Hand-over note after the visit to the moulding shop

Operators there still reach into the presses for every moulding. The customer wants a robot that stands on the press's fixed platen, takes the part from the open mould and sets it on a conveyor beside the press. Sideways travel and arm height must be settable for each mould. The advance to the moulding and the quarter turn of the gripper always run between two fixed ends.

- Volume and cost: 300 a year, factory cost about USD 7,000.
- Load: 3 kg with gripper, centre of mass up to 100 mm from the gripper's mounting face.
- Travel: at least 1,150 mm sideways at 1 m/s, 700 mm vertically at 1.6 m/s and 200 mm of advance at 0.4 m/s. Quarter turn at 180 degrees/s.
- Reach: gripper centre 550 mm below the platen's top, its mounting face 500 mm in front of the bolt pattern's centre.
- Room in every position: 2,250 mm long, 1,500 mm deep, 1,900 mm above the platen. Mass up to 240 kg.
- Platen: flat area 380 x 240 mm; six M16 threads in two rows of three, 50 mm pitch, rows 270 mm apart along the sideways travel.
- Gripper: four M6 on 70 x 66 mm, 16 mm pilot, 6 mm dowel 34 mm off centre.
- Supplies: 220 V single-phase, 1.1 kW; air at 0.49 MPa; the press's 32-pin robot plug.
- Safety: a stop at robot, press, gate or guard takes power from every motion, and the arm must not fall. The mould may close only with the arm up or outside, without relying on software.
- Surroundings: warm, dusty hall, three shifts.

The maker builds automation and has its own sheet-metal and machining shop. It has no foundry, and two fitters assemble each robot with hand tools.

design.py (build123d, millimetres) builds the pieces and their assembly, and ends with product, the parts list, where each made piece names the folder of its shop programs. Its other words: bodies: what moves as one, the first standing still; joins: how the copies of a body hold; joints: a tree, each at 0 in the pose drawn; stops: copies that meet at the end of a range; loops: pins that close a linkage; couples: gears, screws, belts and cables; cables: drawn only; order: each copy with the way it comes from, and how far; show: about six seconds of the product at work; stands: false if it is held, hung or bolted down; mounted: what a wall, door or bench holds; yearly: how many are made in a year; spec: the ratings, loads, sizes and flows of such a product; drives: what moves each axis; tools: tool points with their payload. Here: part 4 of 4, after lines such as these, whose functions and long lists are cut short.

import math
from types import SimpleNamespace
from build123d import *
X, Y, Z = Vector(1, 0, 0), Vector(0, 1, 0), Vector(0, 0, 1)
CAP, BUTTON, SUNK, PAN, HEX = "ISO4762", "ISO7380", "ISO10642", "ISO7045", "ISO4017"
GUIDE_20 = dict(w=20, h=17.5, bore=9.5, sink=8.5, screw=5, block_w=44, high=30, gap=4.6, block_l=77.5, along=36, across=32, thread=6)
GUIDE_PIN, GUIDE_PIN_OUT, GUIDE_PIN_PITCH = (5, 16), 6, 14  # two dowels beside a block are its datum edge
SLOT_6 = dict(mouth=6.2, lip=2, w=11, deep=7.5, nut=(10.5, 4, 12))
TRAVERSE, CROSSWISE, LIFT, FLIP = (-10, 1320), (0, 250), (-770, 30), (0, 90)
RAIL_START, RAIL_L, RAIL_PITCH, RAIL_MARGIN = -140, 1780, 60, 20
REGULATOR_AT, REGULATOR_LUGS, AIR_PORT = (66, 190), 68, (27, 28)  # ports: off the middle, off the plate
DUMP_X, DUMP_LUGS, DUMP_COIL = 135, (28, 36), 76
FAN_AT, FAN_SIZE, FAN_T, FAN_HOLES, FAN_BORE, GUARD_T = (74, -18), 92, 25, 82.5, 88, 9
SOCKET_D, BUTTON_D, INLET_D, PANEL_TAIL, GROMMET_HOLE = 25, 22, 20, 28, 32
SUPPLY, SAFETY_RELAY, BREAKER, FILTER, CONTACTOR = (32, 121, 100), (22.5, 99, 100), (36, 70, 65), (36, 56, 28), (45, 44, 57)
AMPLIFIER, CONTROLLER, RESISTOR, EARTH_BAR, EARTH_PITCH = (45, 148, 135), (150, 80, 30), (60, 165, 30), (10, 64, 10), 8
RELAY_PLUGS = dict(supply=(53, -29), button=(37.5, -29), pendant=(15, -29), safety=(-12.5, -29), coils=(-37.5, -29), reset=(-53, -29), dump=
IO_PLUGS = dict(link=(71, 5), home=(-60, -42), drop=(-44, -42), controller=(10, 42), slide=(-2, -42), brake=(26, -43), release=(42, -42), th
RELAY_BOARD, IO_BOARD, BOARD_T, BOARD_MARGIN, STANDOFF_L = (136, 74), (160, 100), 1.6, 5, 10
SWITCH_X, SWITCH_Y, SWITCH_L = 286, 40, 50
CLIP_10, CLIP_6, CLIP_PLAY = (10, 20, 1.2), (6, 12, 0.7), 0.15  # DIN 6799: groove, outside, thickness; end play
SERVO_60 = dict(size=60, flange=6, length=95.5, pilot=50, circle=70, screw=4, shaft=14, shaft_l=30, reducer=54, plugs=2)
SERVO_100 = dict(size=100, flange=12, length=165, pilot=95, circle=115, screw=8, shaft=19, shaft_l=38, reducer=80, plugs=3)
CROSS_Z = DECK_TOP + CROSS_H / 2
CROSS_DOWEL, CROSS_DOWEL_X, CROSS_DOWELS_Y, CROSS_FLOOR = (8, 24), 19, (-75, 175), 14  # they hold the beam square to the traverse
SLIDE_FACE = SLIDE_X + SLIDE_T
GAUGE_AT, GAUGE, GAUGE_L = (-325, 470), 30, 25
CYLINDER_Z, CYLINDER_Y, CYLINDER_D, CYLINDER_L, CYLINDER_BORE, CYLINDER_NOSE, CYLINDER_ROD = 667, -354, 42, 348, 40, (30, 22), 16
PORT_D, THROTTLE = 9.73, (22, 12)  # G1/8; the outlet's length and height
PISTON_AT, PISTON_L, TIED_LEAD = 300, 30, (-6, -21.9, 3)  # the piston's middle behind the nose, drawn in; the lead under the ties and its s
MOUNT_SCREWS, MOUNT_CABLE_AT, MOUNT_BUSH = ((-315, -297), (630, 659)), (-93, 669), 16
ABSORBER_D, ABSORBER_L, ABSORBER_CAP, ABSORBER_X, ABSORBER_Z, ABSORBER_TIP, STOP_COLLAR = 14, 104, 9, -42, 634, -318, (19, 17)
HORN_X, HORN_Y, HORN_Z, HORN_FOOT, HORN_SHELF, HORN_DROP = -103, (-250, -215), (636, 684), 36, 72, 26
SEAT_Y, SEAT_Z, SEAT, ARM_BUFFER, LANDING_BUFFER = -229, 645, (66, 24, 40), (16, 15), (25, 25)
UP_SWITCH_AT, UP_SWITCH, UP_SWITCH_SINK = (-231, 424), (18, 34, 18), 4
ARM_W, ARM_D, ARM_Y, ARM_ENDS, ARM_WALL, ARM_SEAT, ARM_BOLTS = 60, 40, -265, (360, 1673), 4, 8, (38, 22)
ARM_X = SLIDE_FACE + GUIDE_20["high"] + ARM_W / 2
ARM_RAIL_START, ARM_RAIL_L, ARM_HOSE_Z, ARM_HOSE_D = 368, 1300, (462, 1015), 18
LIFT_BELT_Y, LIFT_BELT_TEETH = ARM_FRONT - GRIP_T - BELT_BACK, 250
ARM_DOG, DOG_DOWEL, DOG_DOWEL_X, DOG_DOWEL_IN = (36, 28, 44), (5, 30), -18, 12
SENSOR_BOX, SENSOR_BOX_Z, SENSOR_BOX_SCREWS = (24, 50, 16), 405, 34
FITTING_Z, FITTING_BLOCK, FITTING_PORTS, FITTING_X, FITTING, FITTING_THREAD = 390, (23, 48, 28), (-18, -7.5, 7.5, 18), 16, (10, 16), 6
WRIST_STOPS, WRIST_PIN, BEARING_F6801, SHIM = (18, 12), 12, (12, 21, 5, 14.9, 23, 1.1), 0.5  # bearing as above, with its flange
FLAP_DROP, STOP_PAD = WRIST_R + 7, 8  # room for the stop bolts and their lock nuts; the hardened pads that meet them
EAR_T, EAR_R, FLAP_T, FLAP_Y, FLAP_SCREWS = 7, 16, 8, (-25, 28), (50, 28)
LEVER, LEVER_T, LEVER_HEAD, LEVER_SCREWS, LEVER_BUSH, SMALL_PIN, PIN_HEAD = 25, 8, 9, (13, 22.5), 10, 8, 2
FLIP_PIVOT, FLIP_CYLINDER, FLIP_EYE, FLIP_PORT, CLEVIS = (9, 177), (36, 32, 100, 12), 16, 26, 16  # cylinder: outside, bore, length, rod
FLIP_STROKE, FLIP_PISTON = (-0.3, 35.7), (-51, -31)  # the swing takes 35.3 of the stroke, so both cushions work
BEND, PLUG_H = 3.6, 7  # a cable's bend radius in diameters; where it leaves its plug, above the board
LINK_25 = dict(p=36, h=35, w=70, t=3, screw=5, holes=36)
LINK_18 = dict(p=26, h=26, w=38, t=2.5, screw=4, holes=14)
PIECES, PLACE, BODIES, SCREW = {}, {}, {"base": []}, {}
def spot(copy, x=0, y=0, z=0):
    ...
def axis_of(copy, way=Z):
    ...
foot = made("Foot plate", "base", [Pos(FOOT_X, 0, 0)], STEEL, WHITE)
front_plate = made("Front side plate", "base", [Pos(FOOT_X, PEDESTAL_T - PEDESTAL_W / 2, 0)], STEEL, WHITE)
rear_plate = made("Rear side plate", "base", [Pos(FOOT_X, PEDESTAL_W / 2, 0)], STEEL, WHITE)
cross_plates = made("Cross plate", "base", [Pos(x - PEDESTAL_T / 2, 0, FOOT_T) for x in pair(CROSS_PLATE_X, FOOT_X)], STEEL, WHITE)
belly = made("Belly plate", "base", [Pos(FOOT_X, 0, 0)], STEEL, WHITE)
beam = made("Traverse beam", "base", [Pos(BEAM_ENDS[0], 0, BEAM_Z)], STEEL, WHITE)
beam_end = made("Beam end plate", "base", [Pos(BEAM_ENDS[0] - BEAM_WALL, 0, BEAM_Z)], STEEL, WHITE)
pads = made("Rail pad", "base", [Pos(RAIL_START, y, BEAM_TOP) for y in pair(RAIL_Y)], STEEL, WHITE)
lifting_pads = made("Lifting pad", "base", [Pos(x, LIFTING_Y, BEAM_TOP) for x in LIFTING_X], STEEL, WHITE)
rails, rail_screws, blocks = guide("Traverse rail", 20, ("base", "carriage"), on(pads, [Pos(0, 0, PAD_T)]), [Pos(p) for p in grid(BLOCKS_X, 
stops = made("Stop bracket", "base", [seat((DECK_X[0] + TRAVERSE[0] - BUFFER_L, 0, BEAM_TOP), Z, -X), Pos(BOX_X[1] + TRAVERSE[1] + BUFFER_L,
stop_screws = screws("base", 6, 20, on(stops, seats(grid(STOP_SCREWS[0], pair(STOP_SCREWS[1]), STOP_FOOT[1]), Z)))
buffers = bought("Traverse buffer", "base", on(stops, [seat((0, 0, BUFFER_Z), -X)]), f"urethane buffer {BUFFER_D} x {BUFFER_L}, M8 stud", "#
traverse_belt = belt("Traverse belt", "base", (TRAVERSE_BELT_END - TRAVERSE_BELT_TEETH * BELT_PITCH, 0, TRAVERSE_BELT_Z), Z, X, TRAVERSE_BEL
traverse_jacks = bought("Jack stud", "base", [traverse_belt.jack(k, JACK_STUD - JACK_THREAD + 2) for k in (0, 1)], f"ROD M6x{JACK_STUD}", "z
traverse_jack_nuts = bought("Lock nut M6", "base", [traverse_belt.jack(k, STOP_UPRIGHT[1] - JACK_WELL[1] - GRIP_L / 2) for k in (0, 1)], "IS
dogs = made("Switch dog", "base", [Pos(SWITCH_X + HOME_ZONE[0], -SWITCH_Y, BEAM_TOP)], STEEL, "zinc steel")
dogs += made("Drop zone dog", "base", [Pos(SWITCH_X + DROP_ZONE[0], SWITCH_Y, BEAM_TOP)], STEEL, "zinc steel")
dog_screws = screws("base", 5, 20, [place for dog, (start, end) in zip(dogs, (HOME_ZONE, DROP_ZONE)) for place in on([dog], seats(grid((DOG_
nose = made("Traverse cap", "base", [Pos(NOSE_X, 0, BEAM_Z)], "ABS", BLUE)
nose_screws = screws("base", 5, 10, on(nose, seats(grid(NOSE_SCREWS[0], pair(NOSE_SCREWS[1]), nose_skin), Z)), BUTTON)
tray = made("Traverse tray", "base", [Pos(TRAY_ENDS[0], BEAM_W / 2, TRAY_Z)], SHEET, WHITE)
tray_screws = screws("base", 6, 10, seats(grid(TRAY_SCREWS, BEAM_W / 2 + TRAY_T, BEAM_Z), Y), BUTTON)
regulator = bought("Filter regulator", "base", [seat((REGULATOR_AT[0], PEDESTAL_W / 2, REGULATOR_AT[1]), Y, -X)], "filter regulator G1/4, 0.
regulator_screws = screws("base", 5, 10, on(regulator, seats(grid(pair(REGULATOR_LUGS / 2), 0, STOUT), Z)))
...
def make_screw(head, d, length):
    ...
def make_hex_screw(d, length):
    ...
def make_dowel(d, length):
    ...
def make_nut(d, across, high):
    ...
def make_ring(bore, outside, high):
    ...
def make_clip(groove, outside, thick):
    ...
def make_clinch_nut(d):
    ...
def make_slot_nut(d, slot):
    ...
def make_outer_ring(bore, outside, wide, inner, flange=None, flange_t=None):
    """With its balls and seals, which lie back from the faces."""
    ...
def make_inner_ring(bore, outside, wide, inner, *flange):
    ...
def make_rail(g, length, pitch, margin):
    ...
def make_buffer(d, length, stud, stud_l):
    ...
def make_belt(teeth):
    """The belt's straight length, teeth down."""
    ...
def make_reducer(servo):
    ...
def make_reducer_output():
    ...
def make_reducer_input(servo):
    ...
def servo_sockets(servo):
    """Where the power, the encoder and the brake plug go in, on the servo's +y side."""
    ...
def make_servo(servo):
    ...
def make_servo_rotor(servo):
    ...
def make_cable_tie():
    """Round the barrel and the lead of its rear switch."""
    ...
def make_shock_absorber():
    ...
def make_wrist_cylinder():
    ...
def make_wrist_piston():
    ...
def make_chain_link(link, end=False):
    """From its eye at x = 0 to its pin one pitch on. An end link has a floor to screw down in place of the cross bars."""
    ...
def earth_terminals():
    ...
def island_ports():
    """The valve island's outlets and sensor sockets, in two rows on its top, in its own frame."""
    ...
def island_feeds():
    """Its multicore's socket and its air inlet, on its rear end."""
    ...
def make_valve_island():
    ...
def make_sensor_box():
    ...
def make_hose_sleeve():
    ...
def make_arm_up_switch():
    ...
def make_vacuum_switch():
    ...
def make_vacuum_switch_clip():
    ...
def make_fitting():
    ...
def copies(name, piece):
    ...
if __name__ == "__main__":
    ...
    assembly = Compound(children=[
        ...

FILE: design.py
        *copies("Cable tie", make_cable_tie()),  # Cable tie
        *copies("Shock absorber", make_shock_absorber()),  # Shock absorber
        *copies("Stop collar", make_nut(ABSORBER_D, *STOP_COLLAR)),  # Stop collar
        *copies("Thin nut M14", make_nut(14, 21, 7)),  # Thin nut M14
        *copies("Valve island", make_valve_island()),  # Valve island
        *copies("Arm-up switch", make_arm_up_switch()),  # Arm-up switch
        *copies("Lift reducer", make_reducer(SERVO_100)),  # Lift reducer
        *copies("Lift reducer output", make_reducer_output()),  # Lift reducer output
        *copies("Lift reducer input", make_reducer_input(SERVO_100)),  # Lift reducer input
        *copies("Lift servo", make_servo(SERVO_100)),  # Lift servo
        *copies("Lift servo rotor", make_servo_rotor(SERVO_100)),  # Lift servo rotor
        *copies("Vacuum switch", make_vacuum_switch()),  # Vacuum switch
        *copies("Vacuum switch clip", make_vacuum_switch_clip()),  # Vacuum switch clip
        *copies("Arm rail", make_rail(GUIDE_20, ARM_RAIL_L, RAIL_PITCH, RAIL_MARGIN)),  # Arm rail
        *copies("Lift belt", make_belt(LIFT_BELT_TEETH)),  # Lift belt
        *copies("Thin nut M6", make_nut(6, 10, 3.2)),  # Thin nut M6
        *copies("Arm buffer", make_buffer(*ARM_BUFFER, 6, 8)),  # Arm buffer
        *copies("Landing buffer", make_buffer(*LANDING_BUFFER, 6, 8)),  # Landing buffer
        *copies("Sensor box", make_sensor_box()),  # Sensor box
        *copies("Slot nut M5", make_slot_nut(5, SLOT_6)),  # Slot nut M5
        *copies("Hose sleeve", make_hose_sleeve()),  # Hose sleeve
        *copies("Push-in fitting", make_fitting()),  # Push-in fitting
        *copies("Wrist fitting", make_fitting()),  # Wrist fitting
        *copies("Vacuum outlet", make_fitting()),  # Vacuum outlet
        *copies("Grip outlet", make_fitting()),  # Grip outlet
        *copies("Wrist bearing outer ring", make_outer_ring(*BEARING_F6801)),  # Wrist bearing outer ring
        *copies("Wrist bearing inner ring", make_inner_ring(*BEARING_F6801)),  # Wrist bearing inner ring
        *copies("Shim", make_ring(WRIST_PIN, 18, SHIM)),  # Shim
        *copies("Stop pad", make_dowel(STOP_PAD, FLAP_T)),  # Stop pad
        *copies("Thin nut M5", make_nut(5, 8, 2.5)),  # Thin nut M5
        *copies("Lever bush", make_ring(SMALL_PIN, LEVER_BUSH, LEVER_T)),  # Lever bush
        *copies("Wrist cylinder", make_wrist_cylinder()),  # Wrist cylinder
        *copies("Wrist piston", make_wrist_piston()),  # Wrist piston
        *copies("Clip 6", make_clip(*CLIP_6)),  # Clip 6
        *copies("Chain end 35x70", make_chain_link(LINK_25, end=True)),  # Chain end 35x70
        *copies("Chain link 35x70", make_chain_link(LINK_25)),  # Chain link 35x70
        *copies("Chain end 26x38", make_chain_link(LINK_18, end=True)),  # Chain end 26x38
        *copies("Chain link 26x38", make_chain_link(LINK_18)),  # Chain link 26x38
        *copies("Clinch nut M5", make_clinch_nut(5)),  # Clinch nut M5
        *copies("Dowel 5x16", make_dowel(*GUIDE_PIN)),  # Dowel 5x16
        *copies("Dowel 5x30", make_dowel(*DOG_DOWEL)),  # Dowel 5x30
        *copies("Dowel 8x24", make_dowel(*CROSS_DOWEL)),  # Dowel 8x24
        *copies("Hex screw M5x12", make_hex_screw(5, 12)),  # Hex screw M5x12
        *copies("Button screw M4x6", make_screw(BUTTON, 4, 6)),  # Button screw M4x6
        *copies("Button screw M4x8", make_screw(BUTTON, 4, 8)),  # Button screw M4x8
        *copies("Button screw M4x10", make_screw(BUTTON, 4, 10)),  # Button screw M4x10
        *copies("Button screw M4x20", make_screw(BUTTON, 4, 20)),  # Button screw M4x20
        *copies("Button screw M5x10", make_screw(BUTTON, 5, 10)),  # Button screw M5x10
        *copies("Button screw M5x12", make_screw(BUTTON, 5, 12)),  # Button screw M5x12
        *copies("Button screw M6x10", make_screw(BUTTON, 6, 10)),  # Button screw M6x10
        *copies("Button screw M6x12", make_screw(BUTTON, 6, 12)),  # Button screw M6x12
        *copies("Cap screw M3x20", make_screw(CAP, 3, 20)),  # Cap screw M3x20
        *copies("Cap screw M4x6", make_screw(CAP, 4, 6)),  # Cap screw M4x6
        *copies("Cap screw M4x8", make_screw(CAP, 4, 8)),  # Cap screw M4x8
        *copies("Cap screw M4x10", make_screw(CAP, 4, 10)),  # Cap screw M4x10
        *copies("Cap screw M4x12", make_screw(CAP, 4, 12)),  # Cap screw M4x12
        *copies("Cap screw M4x16", make_screw(CAP, 4, 16)),  # Cap screw M4x16
        *copies("Cap screw M5x10", make_screw(CAP, 5, 10)),  # Cap screw M5x10
        *copies("Cap screw M5x12", make_screw(CAP, 5, 12)),  # Cap screw M5x12
        *copies("Cap screw M5x16", make_screw(CAP, 5, 16)),  # Cap screw M5x16
        *copies("Cap screw M5x20", make_screw(CAP, 5, 20)),  # Cap screw M5x20
        *copies("Cap screw M5x25", make_screw(CAP, 5, 25)),  # Cap screw M5x25
        *copies("Cap screw M5x30", make_screw(CAP, 5, 30)),  # Cap screw M5x30
        *copies("Cap screw M5x40", make_screw(CAP, 5, 40)),  # Cap screw M5x40
        *copies("Cap screw M5x50", make_screw(CAP, 5, 50)),  # Cap screw M5x50
        *copies("Cap screw M6x10", make_screw(CAP, 6, 10)),  # Cap screw M6x10
        *copies("Cap screw M6x12", make_screw(CAP, 6, 12)),  # Cap screw M6x12
        *copies("Cap screw M6x16", make_screw(CAP, 6, 16)),  # Cap screw M6x16
        *copies("Cap screw M6x18", make_screw(CAP, 6, 18)),  # Cap screw M6x18
        *copies("Cap screw M6x20", make_screw(CAP, 6, 20)),  # Cap screw M6x20
        *copies("Cap screw M6x25", make_screw(CAP, 6, 25)),  # Cap screw M6x25
        *copies("Cap screw M6x30", make_screw(CAP, 6, 30)),  # Cap screw M6x30
        *copies("Cap screw M8x20", make_screw(CAP, 8, 20)),  # Cap screw M8x20
        *copies("Cap screw M8x25", make_screw(CAP, 8, 25)),  # Cap screw M8x25
        *copies("Cap screw M8x30", make_screw(CAP, 8, 30)),  # Cap screw M8x30
        *copies("Pan screw M3x6", make_screw(PAN, 3, 6)),  # Pan screw M3x6
        *copies("Countersunk screw M4x16", make_screw(SUNK, 4, 16)),  # Countersunk screw M4x16
        *copies("Countersunk screw M5x14", make_screw(SUNK, 5, 14)),  # Countersunk screw M5x14
    ])

# ================================================================ joins
# The jack studs, and screws and nuts on the moving links, are set in medium threadlocker, which is not listed
JOINS = []


def join(kind, *groups):
    """Joins the copies of two groups: each to the only one of the other, or in pairs."""
    first, second = groups
    JOINS.extend([a, second[k * len(second) // len(first)], kind] for k, a in enumerate(first))


for plate in (front_plate, rear_plate):
    join("weld", foot + cross_plates + belly + beam, plate)
join("weld", cross_plates, foot)
join("weld", cross_plates + beam_end + pads + lifting_pads, beam)
join("weld", hood_end, hood)
join("weld", cover_face, band)
for drive in (traverse, lift):
    join("press", drive.outer, drive.idlers)
    join("clamp", drive.rotor, drive.input)
join("press", wrist_outer, housing)
join("press", lid_nuts, power_box)
join("press", chain_nuts, tray + cross_tray + horn)
join("press", box_earth.stud + lid_earth.stud + hood_earth.stud, power_box + lid + hood)
join("press", lever_bush, lever)
join("press", hose_sleeves, arm)
join("press", relay_posts + io_posts, gear_plate + wall)
join("press", deck_pins + cross_dowels, deck)
join("press", cross_pins + arm_pins, slide)
join("press", arm_dog_dowels, arm)
join("press", stop_pads, flap)
join("clamp", reeds, barrel)
join("tie", ties, barrel)
join("clamp", gauge_clip, gauge)

# ================================================================ axes
JOINTS, COUPLES = [], []


def joint(name, kind, parent, child, at, axis, span=None):
    JOINTS.append({"name": name, "type": kind, "on": parent, "moves": child, "at": list(at), "axis": list(axis), **({"range": list(span)} if span else {})})


joint("traverse", "slide", "base", "carriage", spot(blocks[0]), X, TRAVERSE)
joint("crosswise", "slide", "carriage", "slide", spot(cross_blocks[0]), -Y, CROSSWISE)
joint("lift", "slide", "slide", "arm", spot(arm_blocks[0]), Z, LIFT)
joint("wrist", "hinge", "arm", "flap", spot(flap[0]), -X, FLIP)
joint("wrist cylinder swing", "hinge", "arm", "wrist cylinder", EYE, X, (-10, 10))
joint("wrist cylinder stroke", "slide", "wrist cylinder", "wrist piston", EYE, (KNUCKLE - EYE).normalized(), FLIP_STROKE)
# The pulley draws itself along the open belt, 200 a turn, and the belt turns the idlers. The couples lead the other way, from the axis by an idler to the pulley
for drive, run in ((traverse, traverse_belt.run), (lift, lift_belt.run)):
    shaft, wheel, rotor = axis_of(drive.pulley[0]), f"{drive.axis} pulley", f"{drive.axis} rotor"
    for k, idler in enumerate(drive.idlers, 1):
        joint(f"{drive.axis} idler {k}", "hinge", drive.body, f"{drive.axis} idler {k}", spot(idler), shaft)
        COUPLES.append({"follows": f"{drive.axis} idler {k}", "drive": drive.axis, "between": [idler, run[0]], "friction": True})
    for name in (wheel, rotor):
        joint(name, "hinge", drive.body, name, spot(drive.pulley[0]), shaft)
    COUPLES.append({"follows": wheel, "drive": f"{drive.axis} idler 1", "between": [drive.pulley[0], drive.idlers[0]], "belt": drive.wrap[0], "crossed": True})
    COUPLES.append({"follows": rotor, "drive": wheel, "ratio": drive.ratio, "between": [drive.input[0], drive.output[0]], "unit": True})
LOOPS = [{"between": ["wrist piston", "flap"], "at": list(KNUCKLE), "axis": list(X)}]
for chain in CHAINS.values():
    JOINTS += chain.joints
    LOOPS.append(chain.loop)

# The ranges end at the buffers; the controller works from 0 to 1300 on the traverse.
STOPS = [{"joint": name, "at": at, "between": between} for name, span, ends in (
    ("traverse", TRAVERSE, ([deck[0], buffers[0]], [hood_end[0], buffers[1]])),
    ("crosswise", CROSSWISE, ([collars[0], anchor[0]], [mount[0], collars[1]])),
    ("lift", LIFT, ([arm_dog[0], landing_buffer[0]], [strike[0], arm_buffers[0]])),
    ("wrist", FLIP, ([stop_pads[2], wrist_stops[2]], [stop_pads[0], wrist_stops[0]])),
) for at, between in zip(span, ends)]

# Servo axes: rated torque x ratio x 0.88 at the pulley's pitch radius, three times that at the peak. Air at 0.49 MPa, on the rod's side of the pistons.
DRIVES = [
    {"joint": "traverse", "by": traverse.motor + traverse.rotor, "rated": 350, "peak": 1050, "speed": 1000},
    {"joint": "crosswise", "by": barrel + piston, "rated": 515, "peak": 515, "speed": 400},
    {"joint": "lift", "by": lift.motor + lift.rotor, "rated": 264, "peak": 790, "speed": 1600, "brake": True},
    {"joint": "wrist", "by": flip_barrel + flip_piston, "rated": 5.9, "peak": 5.9, "speed": 180},
]


def stroke(axis, start, end, seconds):
    """A move between two positions of the axis's drag chain, in links rolled; one link rolls for two pitches of travel."""
    chain, step = CHAINS[axis], 1 if end > start else -1
    return [{"move": {axis: 2 * chain.link["p"] * roll, **chain.rolled(roll)}, "seconds": round(seconds / abs(end - start), 3), "steady": True} for roll in range(start + step, end + step, step)]


def flip(angle):
    return [{"move": {"wrist": angle}, "seconds": 0.5}]


# One take-out: down into the mould, on to the moulding and back, up, out past the gate, flip, down to the conveyor, and home.
SHOW = (flip(90) + stroke("lift", 0, -14, 0.7) + stroke("crosswise", 0, 3, 0.6) + stroke("crosswise", 3, 0, 0.6) + stroke("lift", -14, 0, 0.7)
        + stroke("traverse", 0, 18, 1.35) + flip(0) + stroke("lift", 0, -6, 0.45) + stroke("lift", -6, 0, 0.45) + stroke("traverse", 18, 0, 1.35))


# ================================================================ cables and hoses
# Each line ends at its socket or terminal; its plug is not drawn
CABLES = []
BLACK, SLATE, ORANGE, EARTH = "black rubber", "#55595e rubber", "#d9731a rubber", "#8fb020 plastic"
AIR_BLUE, AIR_RED, AIR_YELLOW = "#2a6fc0 plastic", "#e0506a plastic", "#e0b020 plastic"


def stations(body, d, corners):
    """Points and directions along straight runs, with an arc at each corner."""
    points, r = [Vector(corner) for corner in corners], BEND * d
    ways = [(b - a).normalized() for a, b in zip(points, points[1:])]
    found = [(points[0], ways[0])]
    for at, u, v in zip(points[1:], ways, ways[1:]):
        half = math.radians(u.get_angle(v)) / 2
        if half > 0.01:
            found += [(at - u * r * math.tan(half), u), (at + (v - u).normalized() * r * (1 / math.cos(half) - 1), (u + v).normalized()), (at + v * r * math.tan(half), v)]
    return [[body, at, way] for at, way in found + [(points[-1], ways[-1])]]


def cable(d, finish, body, *route, ends_on=None):
    """A route is corners and, between them, lanes of the drag chains."""
    through, corners = [], []
    for item in route:
        if isinstance(item, list):
            through += stations(body, d, corners + [item[0][1]])[:-1] + item[:-1]
            body, corners = item[-1][0], [item[-1][1]]
        else:
            corners.append(item)
    through += stations(body, d, corners)
    through[-1][0] = ends_on or body
    CABLES.append({"d": d, "finish": finish, "through": [[body, [round(v, 2) for v in at], [round(v, 4) for v in way]] for body, at, way in through]})


def moved(at, x=None, y=None, z=None):
    return Vector(*(old if new is None else new for old, new in zip(at, (x, y, z))))


def terminal(units, size, row, across):
    return spot(units[0], across, row * (size[1] / 2 - 4), size[2])


def tail(unit, across=0):
    return spot(unit, 0, across, -PANEL_TAIL)


def lane(chain, across, lead_in, lead_out, up=0):
    """A lane with a corner so far before it and one so far behind it."""
    way = chain.lane(across, up)
    return way[0][1] - way[0][2] * lead_in, way, way[-1][1] + way[-1][2] * lead_out


def jumper(d, finish, body, start, end, *via, **level):
    """A lead that comes forward to a level of its own and goes back to its other end."""
    cable(d, finish, body, start, moved(start, **level), *via, moved(end, **level), end)


relay_plug = {name: spot(relay_board[0], *at, BOARD_T + PLUG_H) for name, at in RELAY_PLUGS.items()}
io_plug = {name: spot(io_board[0], *at, BOARD_T + PLUG_H) for name, at in IO_PLUGS.items()}
port, feed = ([spot(island[0], *at) for at in places] for places in (island_ports(), island_feeds()))
gear_earth, wall_earth = ([spot(bar[0], *at) for at in earth_terminals()] for bar in (gear_bar, wall_bar))
frame_lug, box_lug, lid_lug, hood_lug = (spot(e.lug[0], 16, 0, 2) for e in (frame_earth, box_earth, lid_earth, hood_earth))
EARTH_WIRE, EARTH_MAIN = 3.5, 4.5  # outside, for 2.5 and 4 mm2

# Power box.
for d, finish, start, end, level, *via in (
    (6, BLACK, terminal(breaker, BREAKER, -1, 4), terminal(mains_filter, FILTER, -1, -12), 196),
    (6, BLACK, terminal(mains_filter, FILTER, 1, -12), terminal(contactors, CONTACTOR, 1, 0), 188),
    (5, BLACK, terminal(mains_filter, FILTER, 1, 4), terminal(supply, SUPPLY, 1, -10), 227, (380, 227, 214)),
    (6, BLACK, terminal(contactors, CONTACTOR, -1, 8), terminal(contactors[1:], CONTACTOR, -1, 0), 192),
    (4, AIR_RED, terminal(supply, SUPPLY, -1, -10), relay_plug["supply"], 224),
    (6, SLATE, terminal(safety_relay, SAFETY_RELAY, -1, 3), relay_plug["safety"], 231),
    (4, SLATE, relay_plug["coils"] - X * 3, terminal(contactors, CONTACTOR, 1, -16), 182),
    (4, SLATE, relay_plug["coils"] + X * 3, terminal(contactors[1:], CONTACTOR, -1, -16), 182),
    (EARTH_WIRE, EARTH, gear_earth[3], terminal(supply, SUPPLY, -1, 6), 238),
):
    jumper(d, finish, "base", start, end, *via, y=level)
for d, finish, start, end, level, z in (
    (6, BLACK, tail(inlet[0], -4), terminal(breaker, BREAKER, 1, 4), 265, 150),
    (5, AIR_RED, tail(stop_button[0]), relay_plug["button"], 250, None),
    (6, SLATE, tail(sockets[1]), relay_plug["pendant"], 255, 80),
    (5, SLATE, tail(reset_button[0]), relay_plug["reset"], 243, 212),
):
    corner = start + X * BEND * d
    cable(d, finish, "base", start, corner, moved(corner, y=level, z=z), moved(end, y=level), end)
start, gate, end = spot(dump_valve[0], -13, 0, DUMP_COIL - 10), spot(glands[3]), relay_plug["dump"]
cable(4, BLACK, "base", start, start + X * 18, gate - X * 45, gate + X * 42, moved(gate + X * 42, y=237), moved(end, y=237), end)
fan_lead, press_tail, inlet_earth = spot(fan[0], 0, 1 - FAN_SIZE / 2, FAN_T), tail(sockets[0]), tail(inlet[0], 3)
cable(2.5, BLACK, "base", fan_lead, fan_lead - X * 12, moved(relay_plug["fan"], x=fan_lead.X - 12, y=140, z=150), moved(relay_plug["fan"], y=140), relay_plug["fan"])
corner, end = press_tail - X * 22, relay_plug["press"] - X * 12
cable(6, SLATE, "base", press_tail, corner, moved(corner, y=173), moved(end, y=173), end)
for start, level, *rest in (
    (gear_earth[0], 140, (300, 140, 76), frame_lug - Z * 30, frame_lug),
    (gear_earth[1], box_lug.Y, box_lug + X * 42, box_lug),
    (gear_earth[2], 185, (298, 185, 72), inlet_earth + X * 20, inlet_earth),
    (gear_earth[6], 215, (560, 215, 68), (560, 255, 68), (400, lid_lug.Y, 68), moved(lid_lug, x=400), lid_lug),  # long enough to take the lid off and undo it
):
    cable(EARTH_WIRE, EARTH, "base", start, moved(start, y=level), *rest)

# Out through the glands and the traverse chain, up behind the carriage and in at the control box's wall: mains for the drives, the control link, earth.
drive_in = lambda k, row, across: terminal(amplifiers[k:], AMPLIFIER, row, across)
CHAIN_EXIT = 56


def to_carriage(k, across, place):
    """From above a gland to inside the wall's second grommet."""
    gland, gate, (first, links, last) = spot(glands[k]), spot(wall_grommets[1], *place), lane(traverse_chain, across, 45, CHAIN_EXIT)
    return moved(gland, z=292), moved(gland, x=gland.X + 60, z=292), first, links, last, moved(last, z=gate.Z), moved(gate, x=-100), gate


start, end, route = terminal(contactors[1:], CONTACTOR, 1, 8), drive_in(1, 1, 0), to_carriage(0, -6, (6, 4))
cable(8, BLACK, "base", start, moved(start, y=263), moved(route[0], y=263, z=130), moved(route[0], z=130), *route, moved(route[-1], x=180), moved(end, x=180, z=690), moved(end, x=180), end)
start, end, route = relay_plug["link"], io_plug["link"], to_carriage(1, 5, (4, -6))
cable(8, SLATE, "base", start, moved(start, y=257), moved(route[0], y=257, z=160), moved(route[0], z=160), *route, moved(route[-1], x=60), moved(end, x=60), end)
start, end, route = gear_earth[4], wall_earth[7], to_carriage(2, 15, (-2, 9))
cable(EARTH_MAIN, EARTH, "base", start, moved(start, y=246), moved(route[0], y=246, z=195), moved(route[0], z=195), *route, moved(route[-1], x=110), moved(end, x=110, y=60), moved(end, x=40, y=60), moved(end, x=40), end)

# Control box.
for k, start in enumerate((wall_earth[5], wall_earth[3])):
    jumper(EARTH_WIRE, EARTH, "carriage", start, drive_in(k, -1, 0), x=140)
start = wall_earth[0]
cable(EARTH_WIRE, EARTH, "carriage", start, start + X * 24, (50, 208, 510), (310, 208, 510), moved(hood_lug, x=310), hood_lug)  # long enough to lift the hood and undo it
for d, finish, start, end, level in (
    (6.5, BLACK, drive_in(1, 1, -16), drive_in(0, 1, 0), 146),
    (5, SLATE, terminal(controller, CONTROLLER, 1, 59), drive_in(0, 1, -8), 200),
    (5, SLATE, terminal(controller, CONTROLLER, 1, 43), drive_in(1, 1, 16), 212),
    (6, SLATE, terminal(controller, CONTROLLER, -1, 19), io_plug["controller"], 44),
):
    jumper(d, finish, "carriage", start, end, x=level)
start, end = drive_in(1, -1, -16), io_plug["release"]
cable(3, SLATE, "carriage", start, moved(start, x=160), (160, 70, 598), moved(end, x=20, z=598), moved(end, x=20), end)
for d, across, place, end, level in ((4, 8, (-8, 4), drive_in(0, 1, -16), 160), (3, -8, (-7, -5), io_plug["thermostat"], 80)):
    start, gate = terminal(resistor, RESISTOR, 1, across), spot(wall_grommets[1], *place)
    cable(d, "white rubber", "carriage", start, start - X * 5 * d, moved(gate, x=start.X - 5 * d), moved(gate, x=level), moved(end, x=level), end)
for d, finish, at, across, level in ((6, ORANGE, 0, -16, 196), (5, BLACK, 1, 16, 212)):
    start, end = spot(traverse.motor[0], *servo_sockets(SERVO_60)[at]), drive_in(0, -1, across)
    cable(d, finish, "carriage", start, start - Y * 28, moved(start - Y * 28, x=level), moved(end, x=level), end)
for switch, end, level in zip(switches, (io_plug["home"], io_plug["drop"]), (540, 600)):
    start = spot(switch, z=SWITCH_L + 8)
    cable(3, BLACK, "carriage", start, moved(start, z=level), moved(end, x=250, z=level), moved(end, x=60), end)


def over_the_beam(across):
    """A lane of the crosswise chain, with the corners where a line enters its tray and where it drops behind the slide."""
    return lane(cross_chain, across, 490, HORN_Y[1] + 38 - spot(cross_chain.ends[1], LINK_25["p"] / 2).Y)


def to_slide(place, across, level):
    """From inside the wall's first grommet through the crosswise chain, and down behind the slide."""
    gate, (first, links, last) = spot(wall_grommets[0], *place), over_the_beam(across)
    return gate, moved(gate, x=first.X), first, links, last, moved(last, z=level)


for k, d, start, aside, place, across, level, behind, slot in (
    (0, 7, drive_in(1, -1, 16), 240, (-5, 5), 1, 711, 124, (-5, 5)),
    (1, 5, drive_in(1, -1, -8), 226, (5, 5), 10, 719, 136, (5, -3)),
    (2, 4, io_plug["brake"], 30, (5, -5), 18, 726, 146, (5, 5)),
):
    end, route, gate, aisle = spot(lift.motor[0], *servo_sockets(SERVO_100)[k]), to_slide(place, across, level), spot(cover_grommet[0], *slot), LIFT_BELT_Y - 15
    cable(d, BLACK, "carriage", start, moved(start, x=aside), moved(route[0], x=aside), *route[1:], moved(route[-1], x=-65), (15, aisle, level), (behind, aisle, level), (behind, aisle, gate.Z),
          gate - X * 12, moved(gate, x=end.X - 38), end - X * 12, end)
start, route = io_plug["slide"], to_slide((-5, -5), -11, 712)
cable(7, SLATE, "carriage", start, moved(start, x=27), moved(route[0], x=27), *route[1:], moved(feed[0], y=route[-1].Y), feed[0])
start, (first, links, last), (entry, onward, drop) = spot(dump_valve[0], -AIR_PORT[0], 0, AIR_PORT[1]), lane(traverse_chain, -18, 45, CHAIN_EXIT), over_the_beam(-22)
cable(8, AIR_RED, "base", start, start + X * 32, moved(start + X * 32, z=first.Z), moved(start, x=340, z=first.Z), first, links, last, moved(last, z=entry.Z), moved(entry, x=last.X, y=0), entry, onward, drop,
      moved(drop, z=700), moved(feed[1], y=drop.Y), feed[1])

# Slide: the crosswise cylinder's hoses and switches, the arm-up switch, the vacuum switch. The island's inner row of ports is reached at one level, its outer row at another.
LEVELS = (694, 702)
above = lambda k: moved(port[k], z=LEVELS[k // 6])
near, far = (spot(throttle, THROTTLE[0], 0, THROTTLE[1]) for throttle in throttles)

eyelet = Vector(MOUNT_CABLE_AT[0], CYLINDER_Y, MOUNT_CABLE_AT[1])
cable(6, BLACK, "slide", near, near + Y * 24, moved(port[7], z=near.Z), port[7])
cable(6, BLACK, "slide", far, far - X * 26, eyelet + (-8, -270, 3), eyelet + (-8, -70, 3), moved(above(6), x=-118, y=-375), above(6), port[6])
tied = [spot(tie, *TIED_LEAD[:2], z) for tie, z in zip(ties[::-1], (-7, 7))] + [spot(reeds[0], -10, -26, 0)]
for reed, via, k, side in zip(reeds, ([], tied), (0, 1), (3, -3)):
    start, hole = spot(reed, 0, -CYLINDER_D / 2 - 4.5, 12), eyelet + Z * side
    cable(3, BLACK, "slide", start, start + Y * 5, *via, hole - Y * 12, moved(hole, y=port[k].Y), moved(above(k), x=hole.X), above(k), port[k])
start, riser = spot(up_switch[0], 0, UP_SWITCH[1] / 2, 5), Vector(SLIDE_FACE + 5, -300, CROSS_Z)
cable(3, BLACK, "slide", start, moved(start, z=riser.Z), riser, moved(riser, z=LEVELS[0]), above(4), port[4])
for finish, k, side in ((BLACK, 3, 4), (AIR_YELLOW, 2, -4)):
    start = spot(gauge[0], side, 0, -GAUGE_L)
    cable(4, finish, "slide", start, start - X * 20, moved(start - X * 45, z=438), moved(start, x=riser.X + 2, z=438), moved(start, x=riser.X + 2, z=LEVELS[0]), above(k), port[k])


def down_the_arm(k, drop, across, up, place):
    """From the valve island over the slide plate, through the lift chain, in at the arm's side, down its core and out above the fitting block."""
    (first, links, last), (low, high) = lane(lift_chain, across, 62 + across, 38, up), (Vector(ARM_X, ARM_Y + place[0], z) for z in ARM_HOSE_Z)
    return port[k], above(k), (*drop, above(k).Z), (*drop, first.Z), first, links, last, high + (52, 0, place[1]), high + (-place[1], 0, place[1]), low + (-place[1], 0, -place[1])


for fitting, (finish, drop, across, up, place) in enumerate(((AIR_BLUE, (46, -331), -9, 3, (-5, 2)), (AIR_BLUE, (46, -323), 9, 3, (-2.5, -3)), (AIR_YELLOW, (46, -315), 0, -4, (2.5, 3)), (AIR_RED, (46, -307), -4.5, 0, (5, -2)))):
    route, end = down_the_arm(8 + fitting, drop, across, up, place), spot(fittings[fitting], z=FITTING[1])
    cable(4, finish, "slide", *route, route[-1] + X * (46 + place[1]), moved(end, z=end.Z + 12), end)
route, (end, start) = down_the_arm(5, (40, -298), 4.5, 0, (0, -5.5)), (spot(sensor_box[0], 0, s * SENSOR_BOX[1] / 2, SENSOR_BOX[2] / 2) for s in (1, -1))
cable(4, BLACK, "slide", *route, moved(route[-1], x=142), moved(end + Y * 3, x=142, z=route[-1].Z), moved(end, z=route[-1].Z), end)
end = spot(flip_barrel[0], FLIP_CYLINDER[0] / 2 + 2, 3, -60)
cable(3, BLACK, "arm", start, start - Z * 30, moved(end, y=-225, z=end.Z + 30), moved(end, y=-225), end, ends_on="wrist cylinder")
for finish, fitting, along in ((BLACK, 4, 102), (AIR_BLUE, 5, 20)):
    start, end, out = spot(fittings[fitting], z=FITTING[1]), spot(flip_barrel[0], 0, FLIP_PORT, -along), spot(flip_barrel[0], 0, FLIP_PORT + 22, -along)
    cable(4, finish, "arm", start, start - Z * 25, moved(out, x=start.X + 4), out, end, ends_on="wrist cylinder")


# ================================================================ order of assembly
def put(copies, way=Z, travel=80):
    return [{"put": list(copies), "from": list(way), "travel": travel}]


def axial(copies, travel=60, sense=1):
    """Each comes in along its own axis, as a screw does; those that point the same way make one step."""
    ways = {}
    for copy in copies:
        ways.setdefault(tuple(round(sense * v, 3) + 0 for v in axis_of(copy)), []).append(copy)
    return [step for way, same in ways.items() for step in put(same, way, travel)]


def sideways(clips):
    return [step for clip in clips for step in put([clip], -axis_of(clip, X), 25)]


def by_path(copies, *moves):
    return [{"put": list(copies), "path": [list(move) for move in moves]}]


def threading(copies):
    """Belts are threaded through their drives; chain links are in fact snapped together on the bench and laid in with their lines"""
    return [{"put": [copy], "in_place": "threaded"} for copy in copies]


def group(name, *steps):
    return [{"group": name, "steps": [step for several in steps for step in several]}]


def unit(name, way, travel, *steps):
    """Built aside, then brought in as one."""
    return group(name, *steps) + put([f"@{name}"], way, travel)


def drive_steps(d):
    shaft, steps = axis_of(d.plate[0]), put(d.plate)
    for k, idler in enumerate(d.idlers):
        rings = [[d.outer[n], d.inner[n]] for n in (2 * k, 2 * k + 1)]
        steps += unit(f"{d.axis} idler {k + 1}", -shaft, 60, put([idler]), put(rings[0], -shaft, 20), put(rings[1], shaft, 20), put([d.axles[k]], shaft), sideways([d.clips[k]]))
    steps += axial(d.washers) + axial(d.nuts) + unit(f"{d.axis} reducer", shaft, 60, put(d.reducer + d.output + d.input), put(d.key, axis_of(d.key[0], X), 40))
    return steps + axial(d.reducer_screws) + put(d.pulley + d.bush, -shaft) + put(d.washer, -shaft) + axial(d.end_lock) + axial(d.end_screw)


def motor_steps(d):
    return put(d.motor + d.rotor, axis_of(d.motor[0]), 60) + axial(d.motor_screws, 200) + axial(d.hub_screw, 200)


def earth_steps(e):
    return axial(e.stud, 20, -1) + axial(e.washer, 20) + axial(e.lug, 20) + axial(e.fastener, 40)


def device_steps(units, bolts):
    return axial(units, 200) + axial(bolts, 200)

ORDER = [step for several in (
    # base weldment and traverse rails
    put(foot), put(cross_plates), put(front_plate, -Y), put(rear_plate, Y), put(belly, Z, 200), put(beam), put(beam_end, -X), put(lifting_pads), put(pads),
    put(rails), axial(rail_screws), put(dogs), axial(dog_screws),
    # carriage with the crosswise beam, run on from the far end. The front blocks lie against their dowels; the rear ones are tightened in a trial on the rails,
    # before the crosswise beam covers their screws
    unit("carriage", X, 1950, put(deck), put(deck_pins, -Z, 30), put(cross_dowels, Z, 30), put(blocks, -Z), axial(block_screws),
         unit("crosswise beam", Z, 80, put(cross_beam), put(cross_nuts + root_nuts + cross_tray_nuts + anchor_nuts + out_stop_nuts, Y, 1200), put(cross_rails, X), axial(cross_rail_screws)),
         axial(cross_bolts), put(root, -X, 120), axial(root_bolts, 90), axial(root_feet, 140)),
    unit("control box wall", Z, 200, put(wall), put(io_posts, -X, 30), put(wall_grommets, X, 30)), axial(wall_screws, 350),
    device_steps(amplifiers + controller + wall_bar + io_board, amplifier_screws + controller_screws + wall_bar_screws + io_screws), axial(resistor), axial(resistor_washers), axial(resistor_screws),
    group("traverse drive", drive_steps(traverse), put(feet, Y), axial(foot_plate_screws), motor_steps(traverse)), by_path(["@traverse drive"], Z * 46, X * 350), axial(foot_screws, 350),
    axial(switches, 120), axial(switch_nuts, 90),
    # traverse belt and stops
    threading(traverse_belt.run + traverse.wrap), by_path(traverse_belt.grips[:1], Z * -5, X * -100), by_path(traverse_belt.grips[1:], Z * -5, X * 100),
    put(traverse_belt.clamps), axial(traverse_belt.screws), axial(traverse_jacks), put(traverse.shield, Z, 140), axial(traverse.shield_screws),
    *(unit(f"stop {k + 1}", axis_of(stops[k], X), 130, put([stops[k]]), axial([buffers[k]])) for k in (0, 1)), axial(stop_screws, 90), axial(traverse_jack_nuts),
    put(nose, X, 120), axial(nose_screws),
    # chain trays with the fixed ends of their chains
    unit("traverse tray", Y, 80, put(tray), axial(chain_nuts[:2], 20)), axial(tray_screws),
    unit("crosswise tray", -X, 80, put(cross_tray), axial(chain_nuts[2:4], 20)), axial(cross_tray_screws, 110),
    put(traverse_chain.ends[:1] + cross_chain.ends[:1], Z, 45), axial(tray_chain_screws + cross_chain_screws[:2]),
    # slide with its cylinder, run on from the free end; the piston rod is turned to screw it into the floating joint
    put(anchor), axial(anchor_screws), put(floater, -Y, 110),
    unit("slide", -Y, 850, put(slide), axial(cross_pins + arm_pins, 30, -1), put(cross_blocks, -X), axial(cross_block_screws), put(arm_blocks + landing + posts, X), axial(arm_block_screws + landing_screws + post_screws),
         axial(arm_buffers[:1] + landing_buffer), put(up_switch, X, 100), axial(up_switch_screws, 100), put(mount, -X), axial(mount_screws, 150), axial(mount_bush, 30),
         unit("crosswise cylinder", -Y, 130, put(barrel + piston), put(reeds + ties, -Y, 330), axial(throttles)), axial(nose_nut, 170),
         put(absorbers[:1], -Y, 130), axial(absorber_nuts, 110), axial(collars[:1], 110),
         unit("crosswise chain bracket", Y, 160, put(horn), axial(chain_nuts[4:], 20)), axial(horn_screws, 160), put(island, -X), axial(island_screws)),
    put(out_stop, -X), axial(out_stop_screws, 90), put(absorbers[1:], -Y, 120), put(out_stop_lock, Y, 50), axial(collars[1:], 50),
    put(tip, -Y, 120), axial(tip_screws),
    # arm, fed into its blocks from above, and wrist
    unit("arm", Z, 460, put(arm), put(arm_rail, -X), axial(arm_rail_screws), put(arm_dog_nuts + hook_nuts + fitting_nuts + sensor_box_nuts, Z, 1320), axial(hose_sleeves, 20),
         put(arm_dog_dowels, Y, 30), put(arm_dog, Y), axial(arm_dog_screws),
         unit("arm top", Z, 80, put(top_plate), put(buffer_post, -Z), axial(buffer_post_screw + arm_buffers[1:])), axial(top_screws)),
    unit("arm end", -Z, 80, put(end_plate), put(strike), axial(strike_screws)),
    unit("wrist housing", -Z, 80, put(housing), axial(wrist_stop_nuts, 20), axial(wrist_stops), *(put([wrist_outer[k], wrist_inner[k]], s * X, 30) for k, s in enumerate((-1, 1)))), axial(housing_screws, 270), axial(shims, 20, -1),
    unit("flap", Y, 70, put(flap), put(stop_pads, -Z, 20), unit("lever", Z, 40, put(lever), axial(lever_bush, 20)), axial(lever_screws), put(tool_plate, -Z), axial(tool_screws), put(flip_barrel + flip_piston), axial(clevis_pin), sideways(small_clips[1:])),
    put(spacers, Y, 40), axial(wrist_pin + eye_pin, 110), sideways(wrist_clip + small_clips[:1]),
    unit("fitting block", X, 80, put(fitting_block), axial(fittings)), axial(fitting_screws), put(sensor_box, Y, 40), axial(sensor_box_screws, 40),
    # vertical drive and its belt
    unit("lift drive", X, 120, drive_steps(lift), axial(pillars)), axial(post_plate_screws, 100), motor_steps(lift),
    put(lift_belt.grips, -Y), threading(lift_belt.run + lift.wrap), put(lift_belt.clamps, -Y), axial(lift_belt.screws), put(top_jack_nut, -Y, 40), axial(low_jack + top_jack),
    put(lift.shield, -Y, 140), axial(lift.shield_screws),
    # drag chains
    put(perch), axial(perch_screws), put(hook, X), axial(hook_screws), put(hanger, -Z),
    axial(traverse_chain.ends[1:] + cross_chain.ends[1:] + lift_chain.ends, 45), axial(hanger_screws + cross_chain_screws[2:] + lift_chain_screws),
    *(threading(chain.links) for chain in CHAINS.values()),
    # power box and air
    put(regulator, Y), axial(regulator_screws, 90), put(dump_valve, Y), axial(dump_screws, 90),
    unit("power box", Y, 200, put(power_box), axial(lid_nuts, 20), earth_steps(box_earth), put(fan, -X), put(guard, X), axial(fan_screws)), axial(power_bolts, 200),
    axial(sockets + stop_button + reset_button + inlet + glands, 35), axial(panel_locks, 30),
    group("gear plate", put(gear_plate), put(relay_posts, -Y, 30),
          device_steps(supply + safety_relay + breaker + mains_filter + contactors + gear_bar + relay_board,
                       supply_screws + safety_screws + breaker_screws + filter_screws + contactor_screws + gear_bar_screws + relay_screws)),
    by_path(["@gear plate"], Z * 2.5, Y * 200), axial(gear_screws, 40), earth_steps(frame_earth),
    # covers
    unit("lid", Y, 80, put(lid), earth_steps(lid_earth)), axial(lid_screws, 20), put(skirt, -Y, 20), axial(skirt_screws),
    unit("hood", Z, 360, put(hood), put(hood_end, X), earth_steps(hood_earth)), axial(hood_screws), put(keeper, -Y, 30), axial(keeper_screw, 30),
    unit("slide cover", X, 400, put(band), put(cover_face, X), put(gauge, X), put(gauge_clip, -X, 40)), axial(cover_screws), put(cover_grommet, X, 20),
) for step in several]

product = {
    "name": "Two-axis servo beam robot",
    "yearly": 300,
    "pieces": PIECES,
    "bodies": BODIES,
    "joins": JOINS,
    "joints": JOINTS,
    "loops": LOOPS,
    "couples": COUPLES,
    "stops": STOPS,
    "drives": DRIVES,
    "tools": [{"on": tool_plate[0], "at": list(spot(tool_plate[0])), "payload_kg": 3}],
    # Supply rails. Mains, 220 V 10 A: inlet, breaker, filter, two contactors in series, gland, traverse chain, both servo drives (400 W and 600 W, 12 A peak each).
    # 24 V 3.2 A, 2.6 at most: power supply behind the filter, relay board with its 3 A fuse; from there fan, safety relay, pendant, and by the link cable IO board, controller and sensors.
    # RUN, 24 V 0.9 A through the safety relay's fourth contact: the press's relays, and by the link cable the valve island's coils and the lift's brake.
    # Earth: inlet to the bar on the gear plate; from there one wire each to power box, lid, frame and power supply, and both a 4 mm2 wire and the mains cable's core
    # through the traverse chain to the bar on the control box wall; from there one wire each to hood and drives. Each servo is earthed by a core of its power cable.
    # Air, 0.49 MPa: filter regulator, dump valve, traverse and crosswise chains, valve island.
    # Traverse servo: drive 1, by the orange cable (1 mm2) and an encoder cable. Lift servo: drive 2, by a power cable (1.5 mm2) and an encoder cable through the crosswise chain.
    # Its brake (0.6 A) has a lead of its own from a relay on the IO board, which drive 2's brake signal works. One cable (4 x 1 mm2) carries mains and DC link from drive 2 to drive 1,
    # so they share the braking resistor. They take their commands from the controller, one cable each.
    # Stop circuit, two channels into the safety relay: stop button, the pendant's stop, and by the press socket the press's stop, its gate and the user's guard; the braking
    # resistor's cut-out lies in the first. Its four contacts feed one contactor each, the dump valve and RUN. So a stop takes mains and air from all four drives, the dynamic
    # brakes halt both servos and the lift's brake falls in. It closes again only by the reset button, through the contactors' mirror contacts and the dump valve's spool switch.
    # The other two contacts of both stop buttons lie in the press's own stop loop. The pendant plugs into its socket and is left out.
    # The permit to close the mould passes a relay that only the arm-up switch or the drop zone switch holds, with no software between.
    # Home and drop zone switches: IO board. The wrist's reed switches and the gripper's switch: sensor box, and one cable up the arm. That cable, the crosswise reed switches,
    # arm-up switch, vacuum switch and eight coils: valve island, and one multicore through the crosswise chain to the IO board. Press signals: socket, relay board, link cable, IO board.
    "cables": CABLES,
    "order": ORDER,
    "show": SHOW,
    "stands": False,  # bolted to the press's fixed platen by six M16, inside the user's guard
    "mounted": foot,
    # The flows are the four passages of the fitting block; the hoses before and behind them stand among the cables
    "spec": {"grams": 200000, "volts": 220, "watts": 1100,
             "flows": [{"of": "air", "bar": 4.9, "in": list(spot(fittings[k], z=-FITTING_THREAD)), "out": list(spot(fittings[k + 4], z=-FITTING_THREAD)), "bore": 2} for k in range(4)]},
}
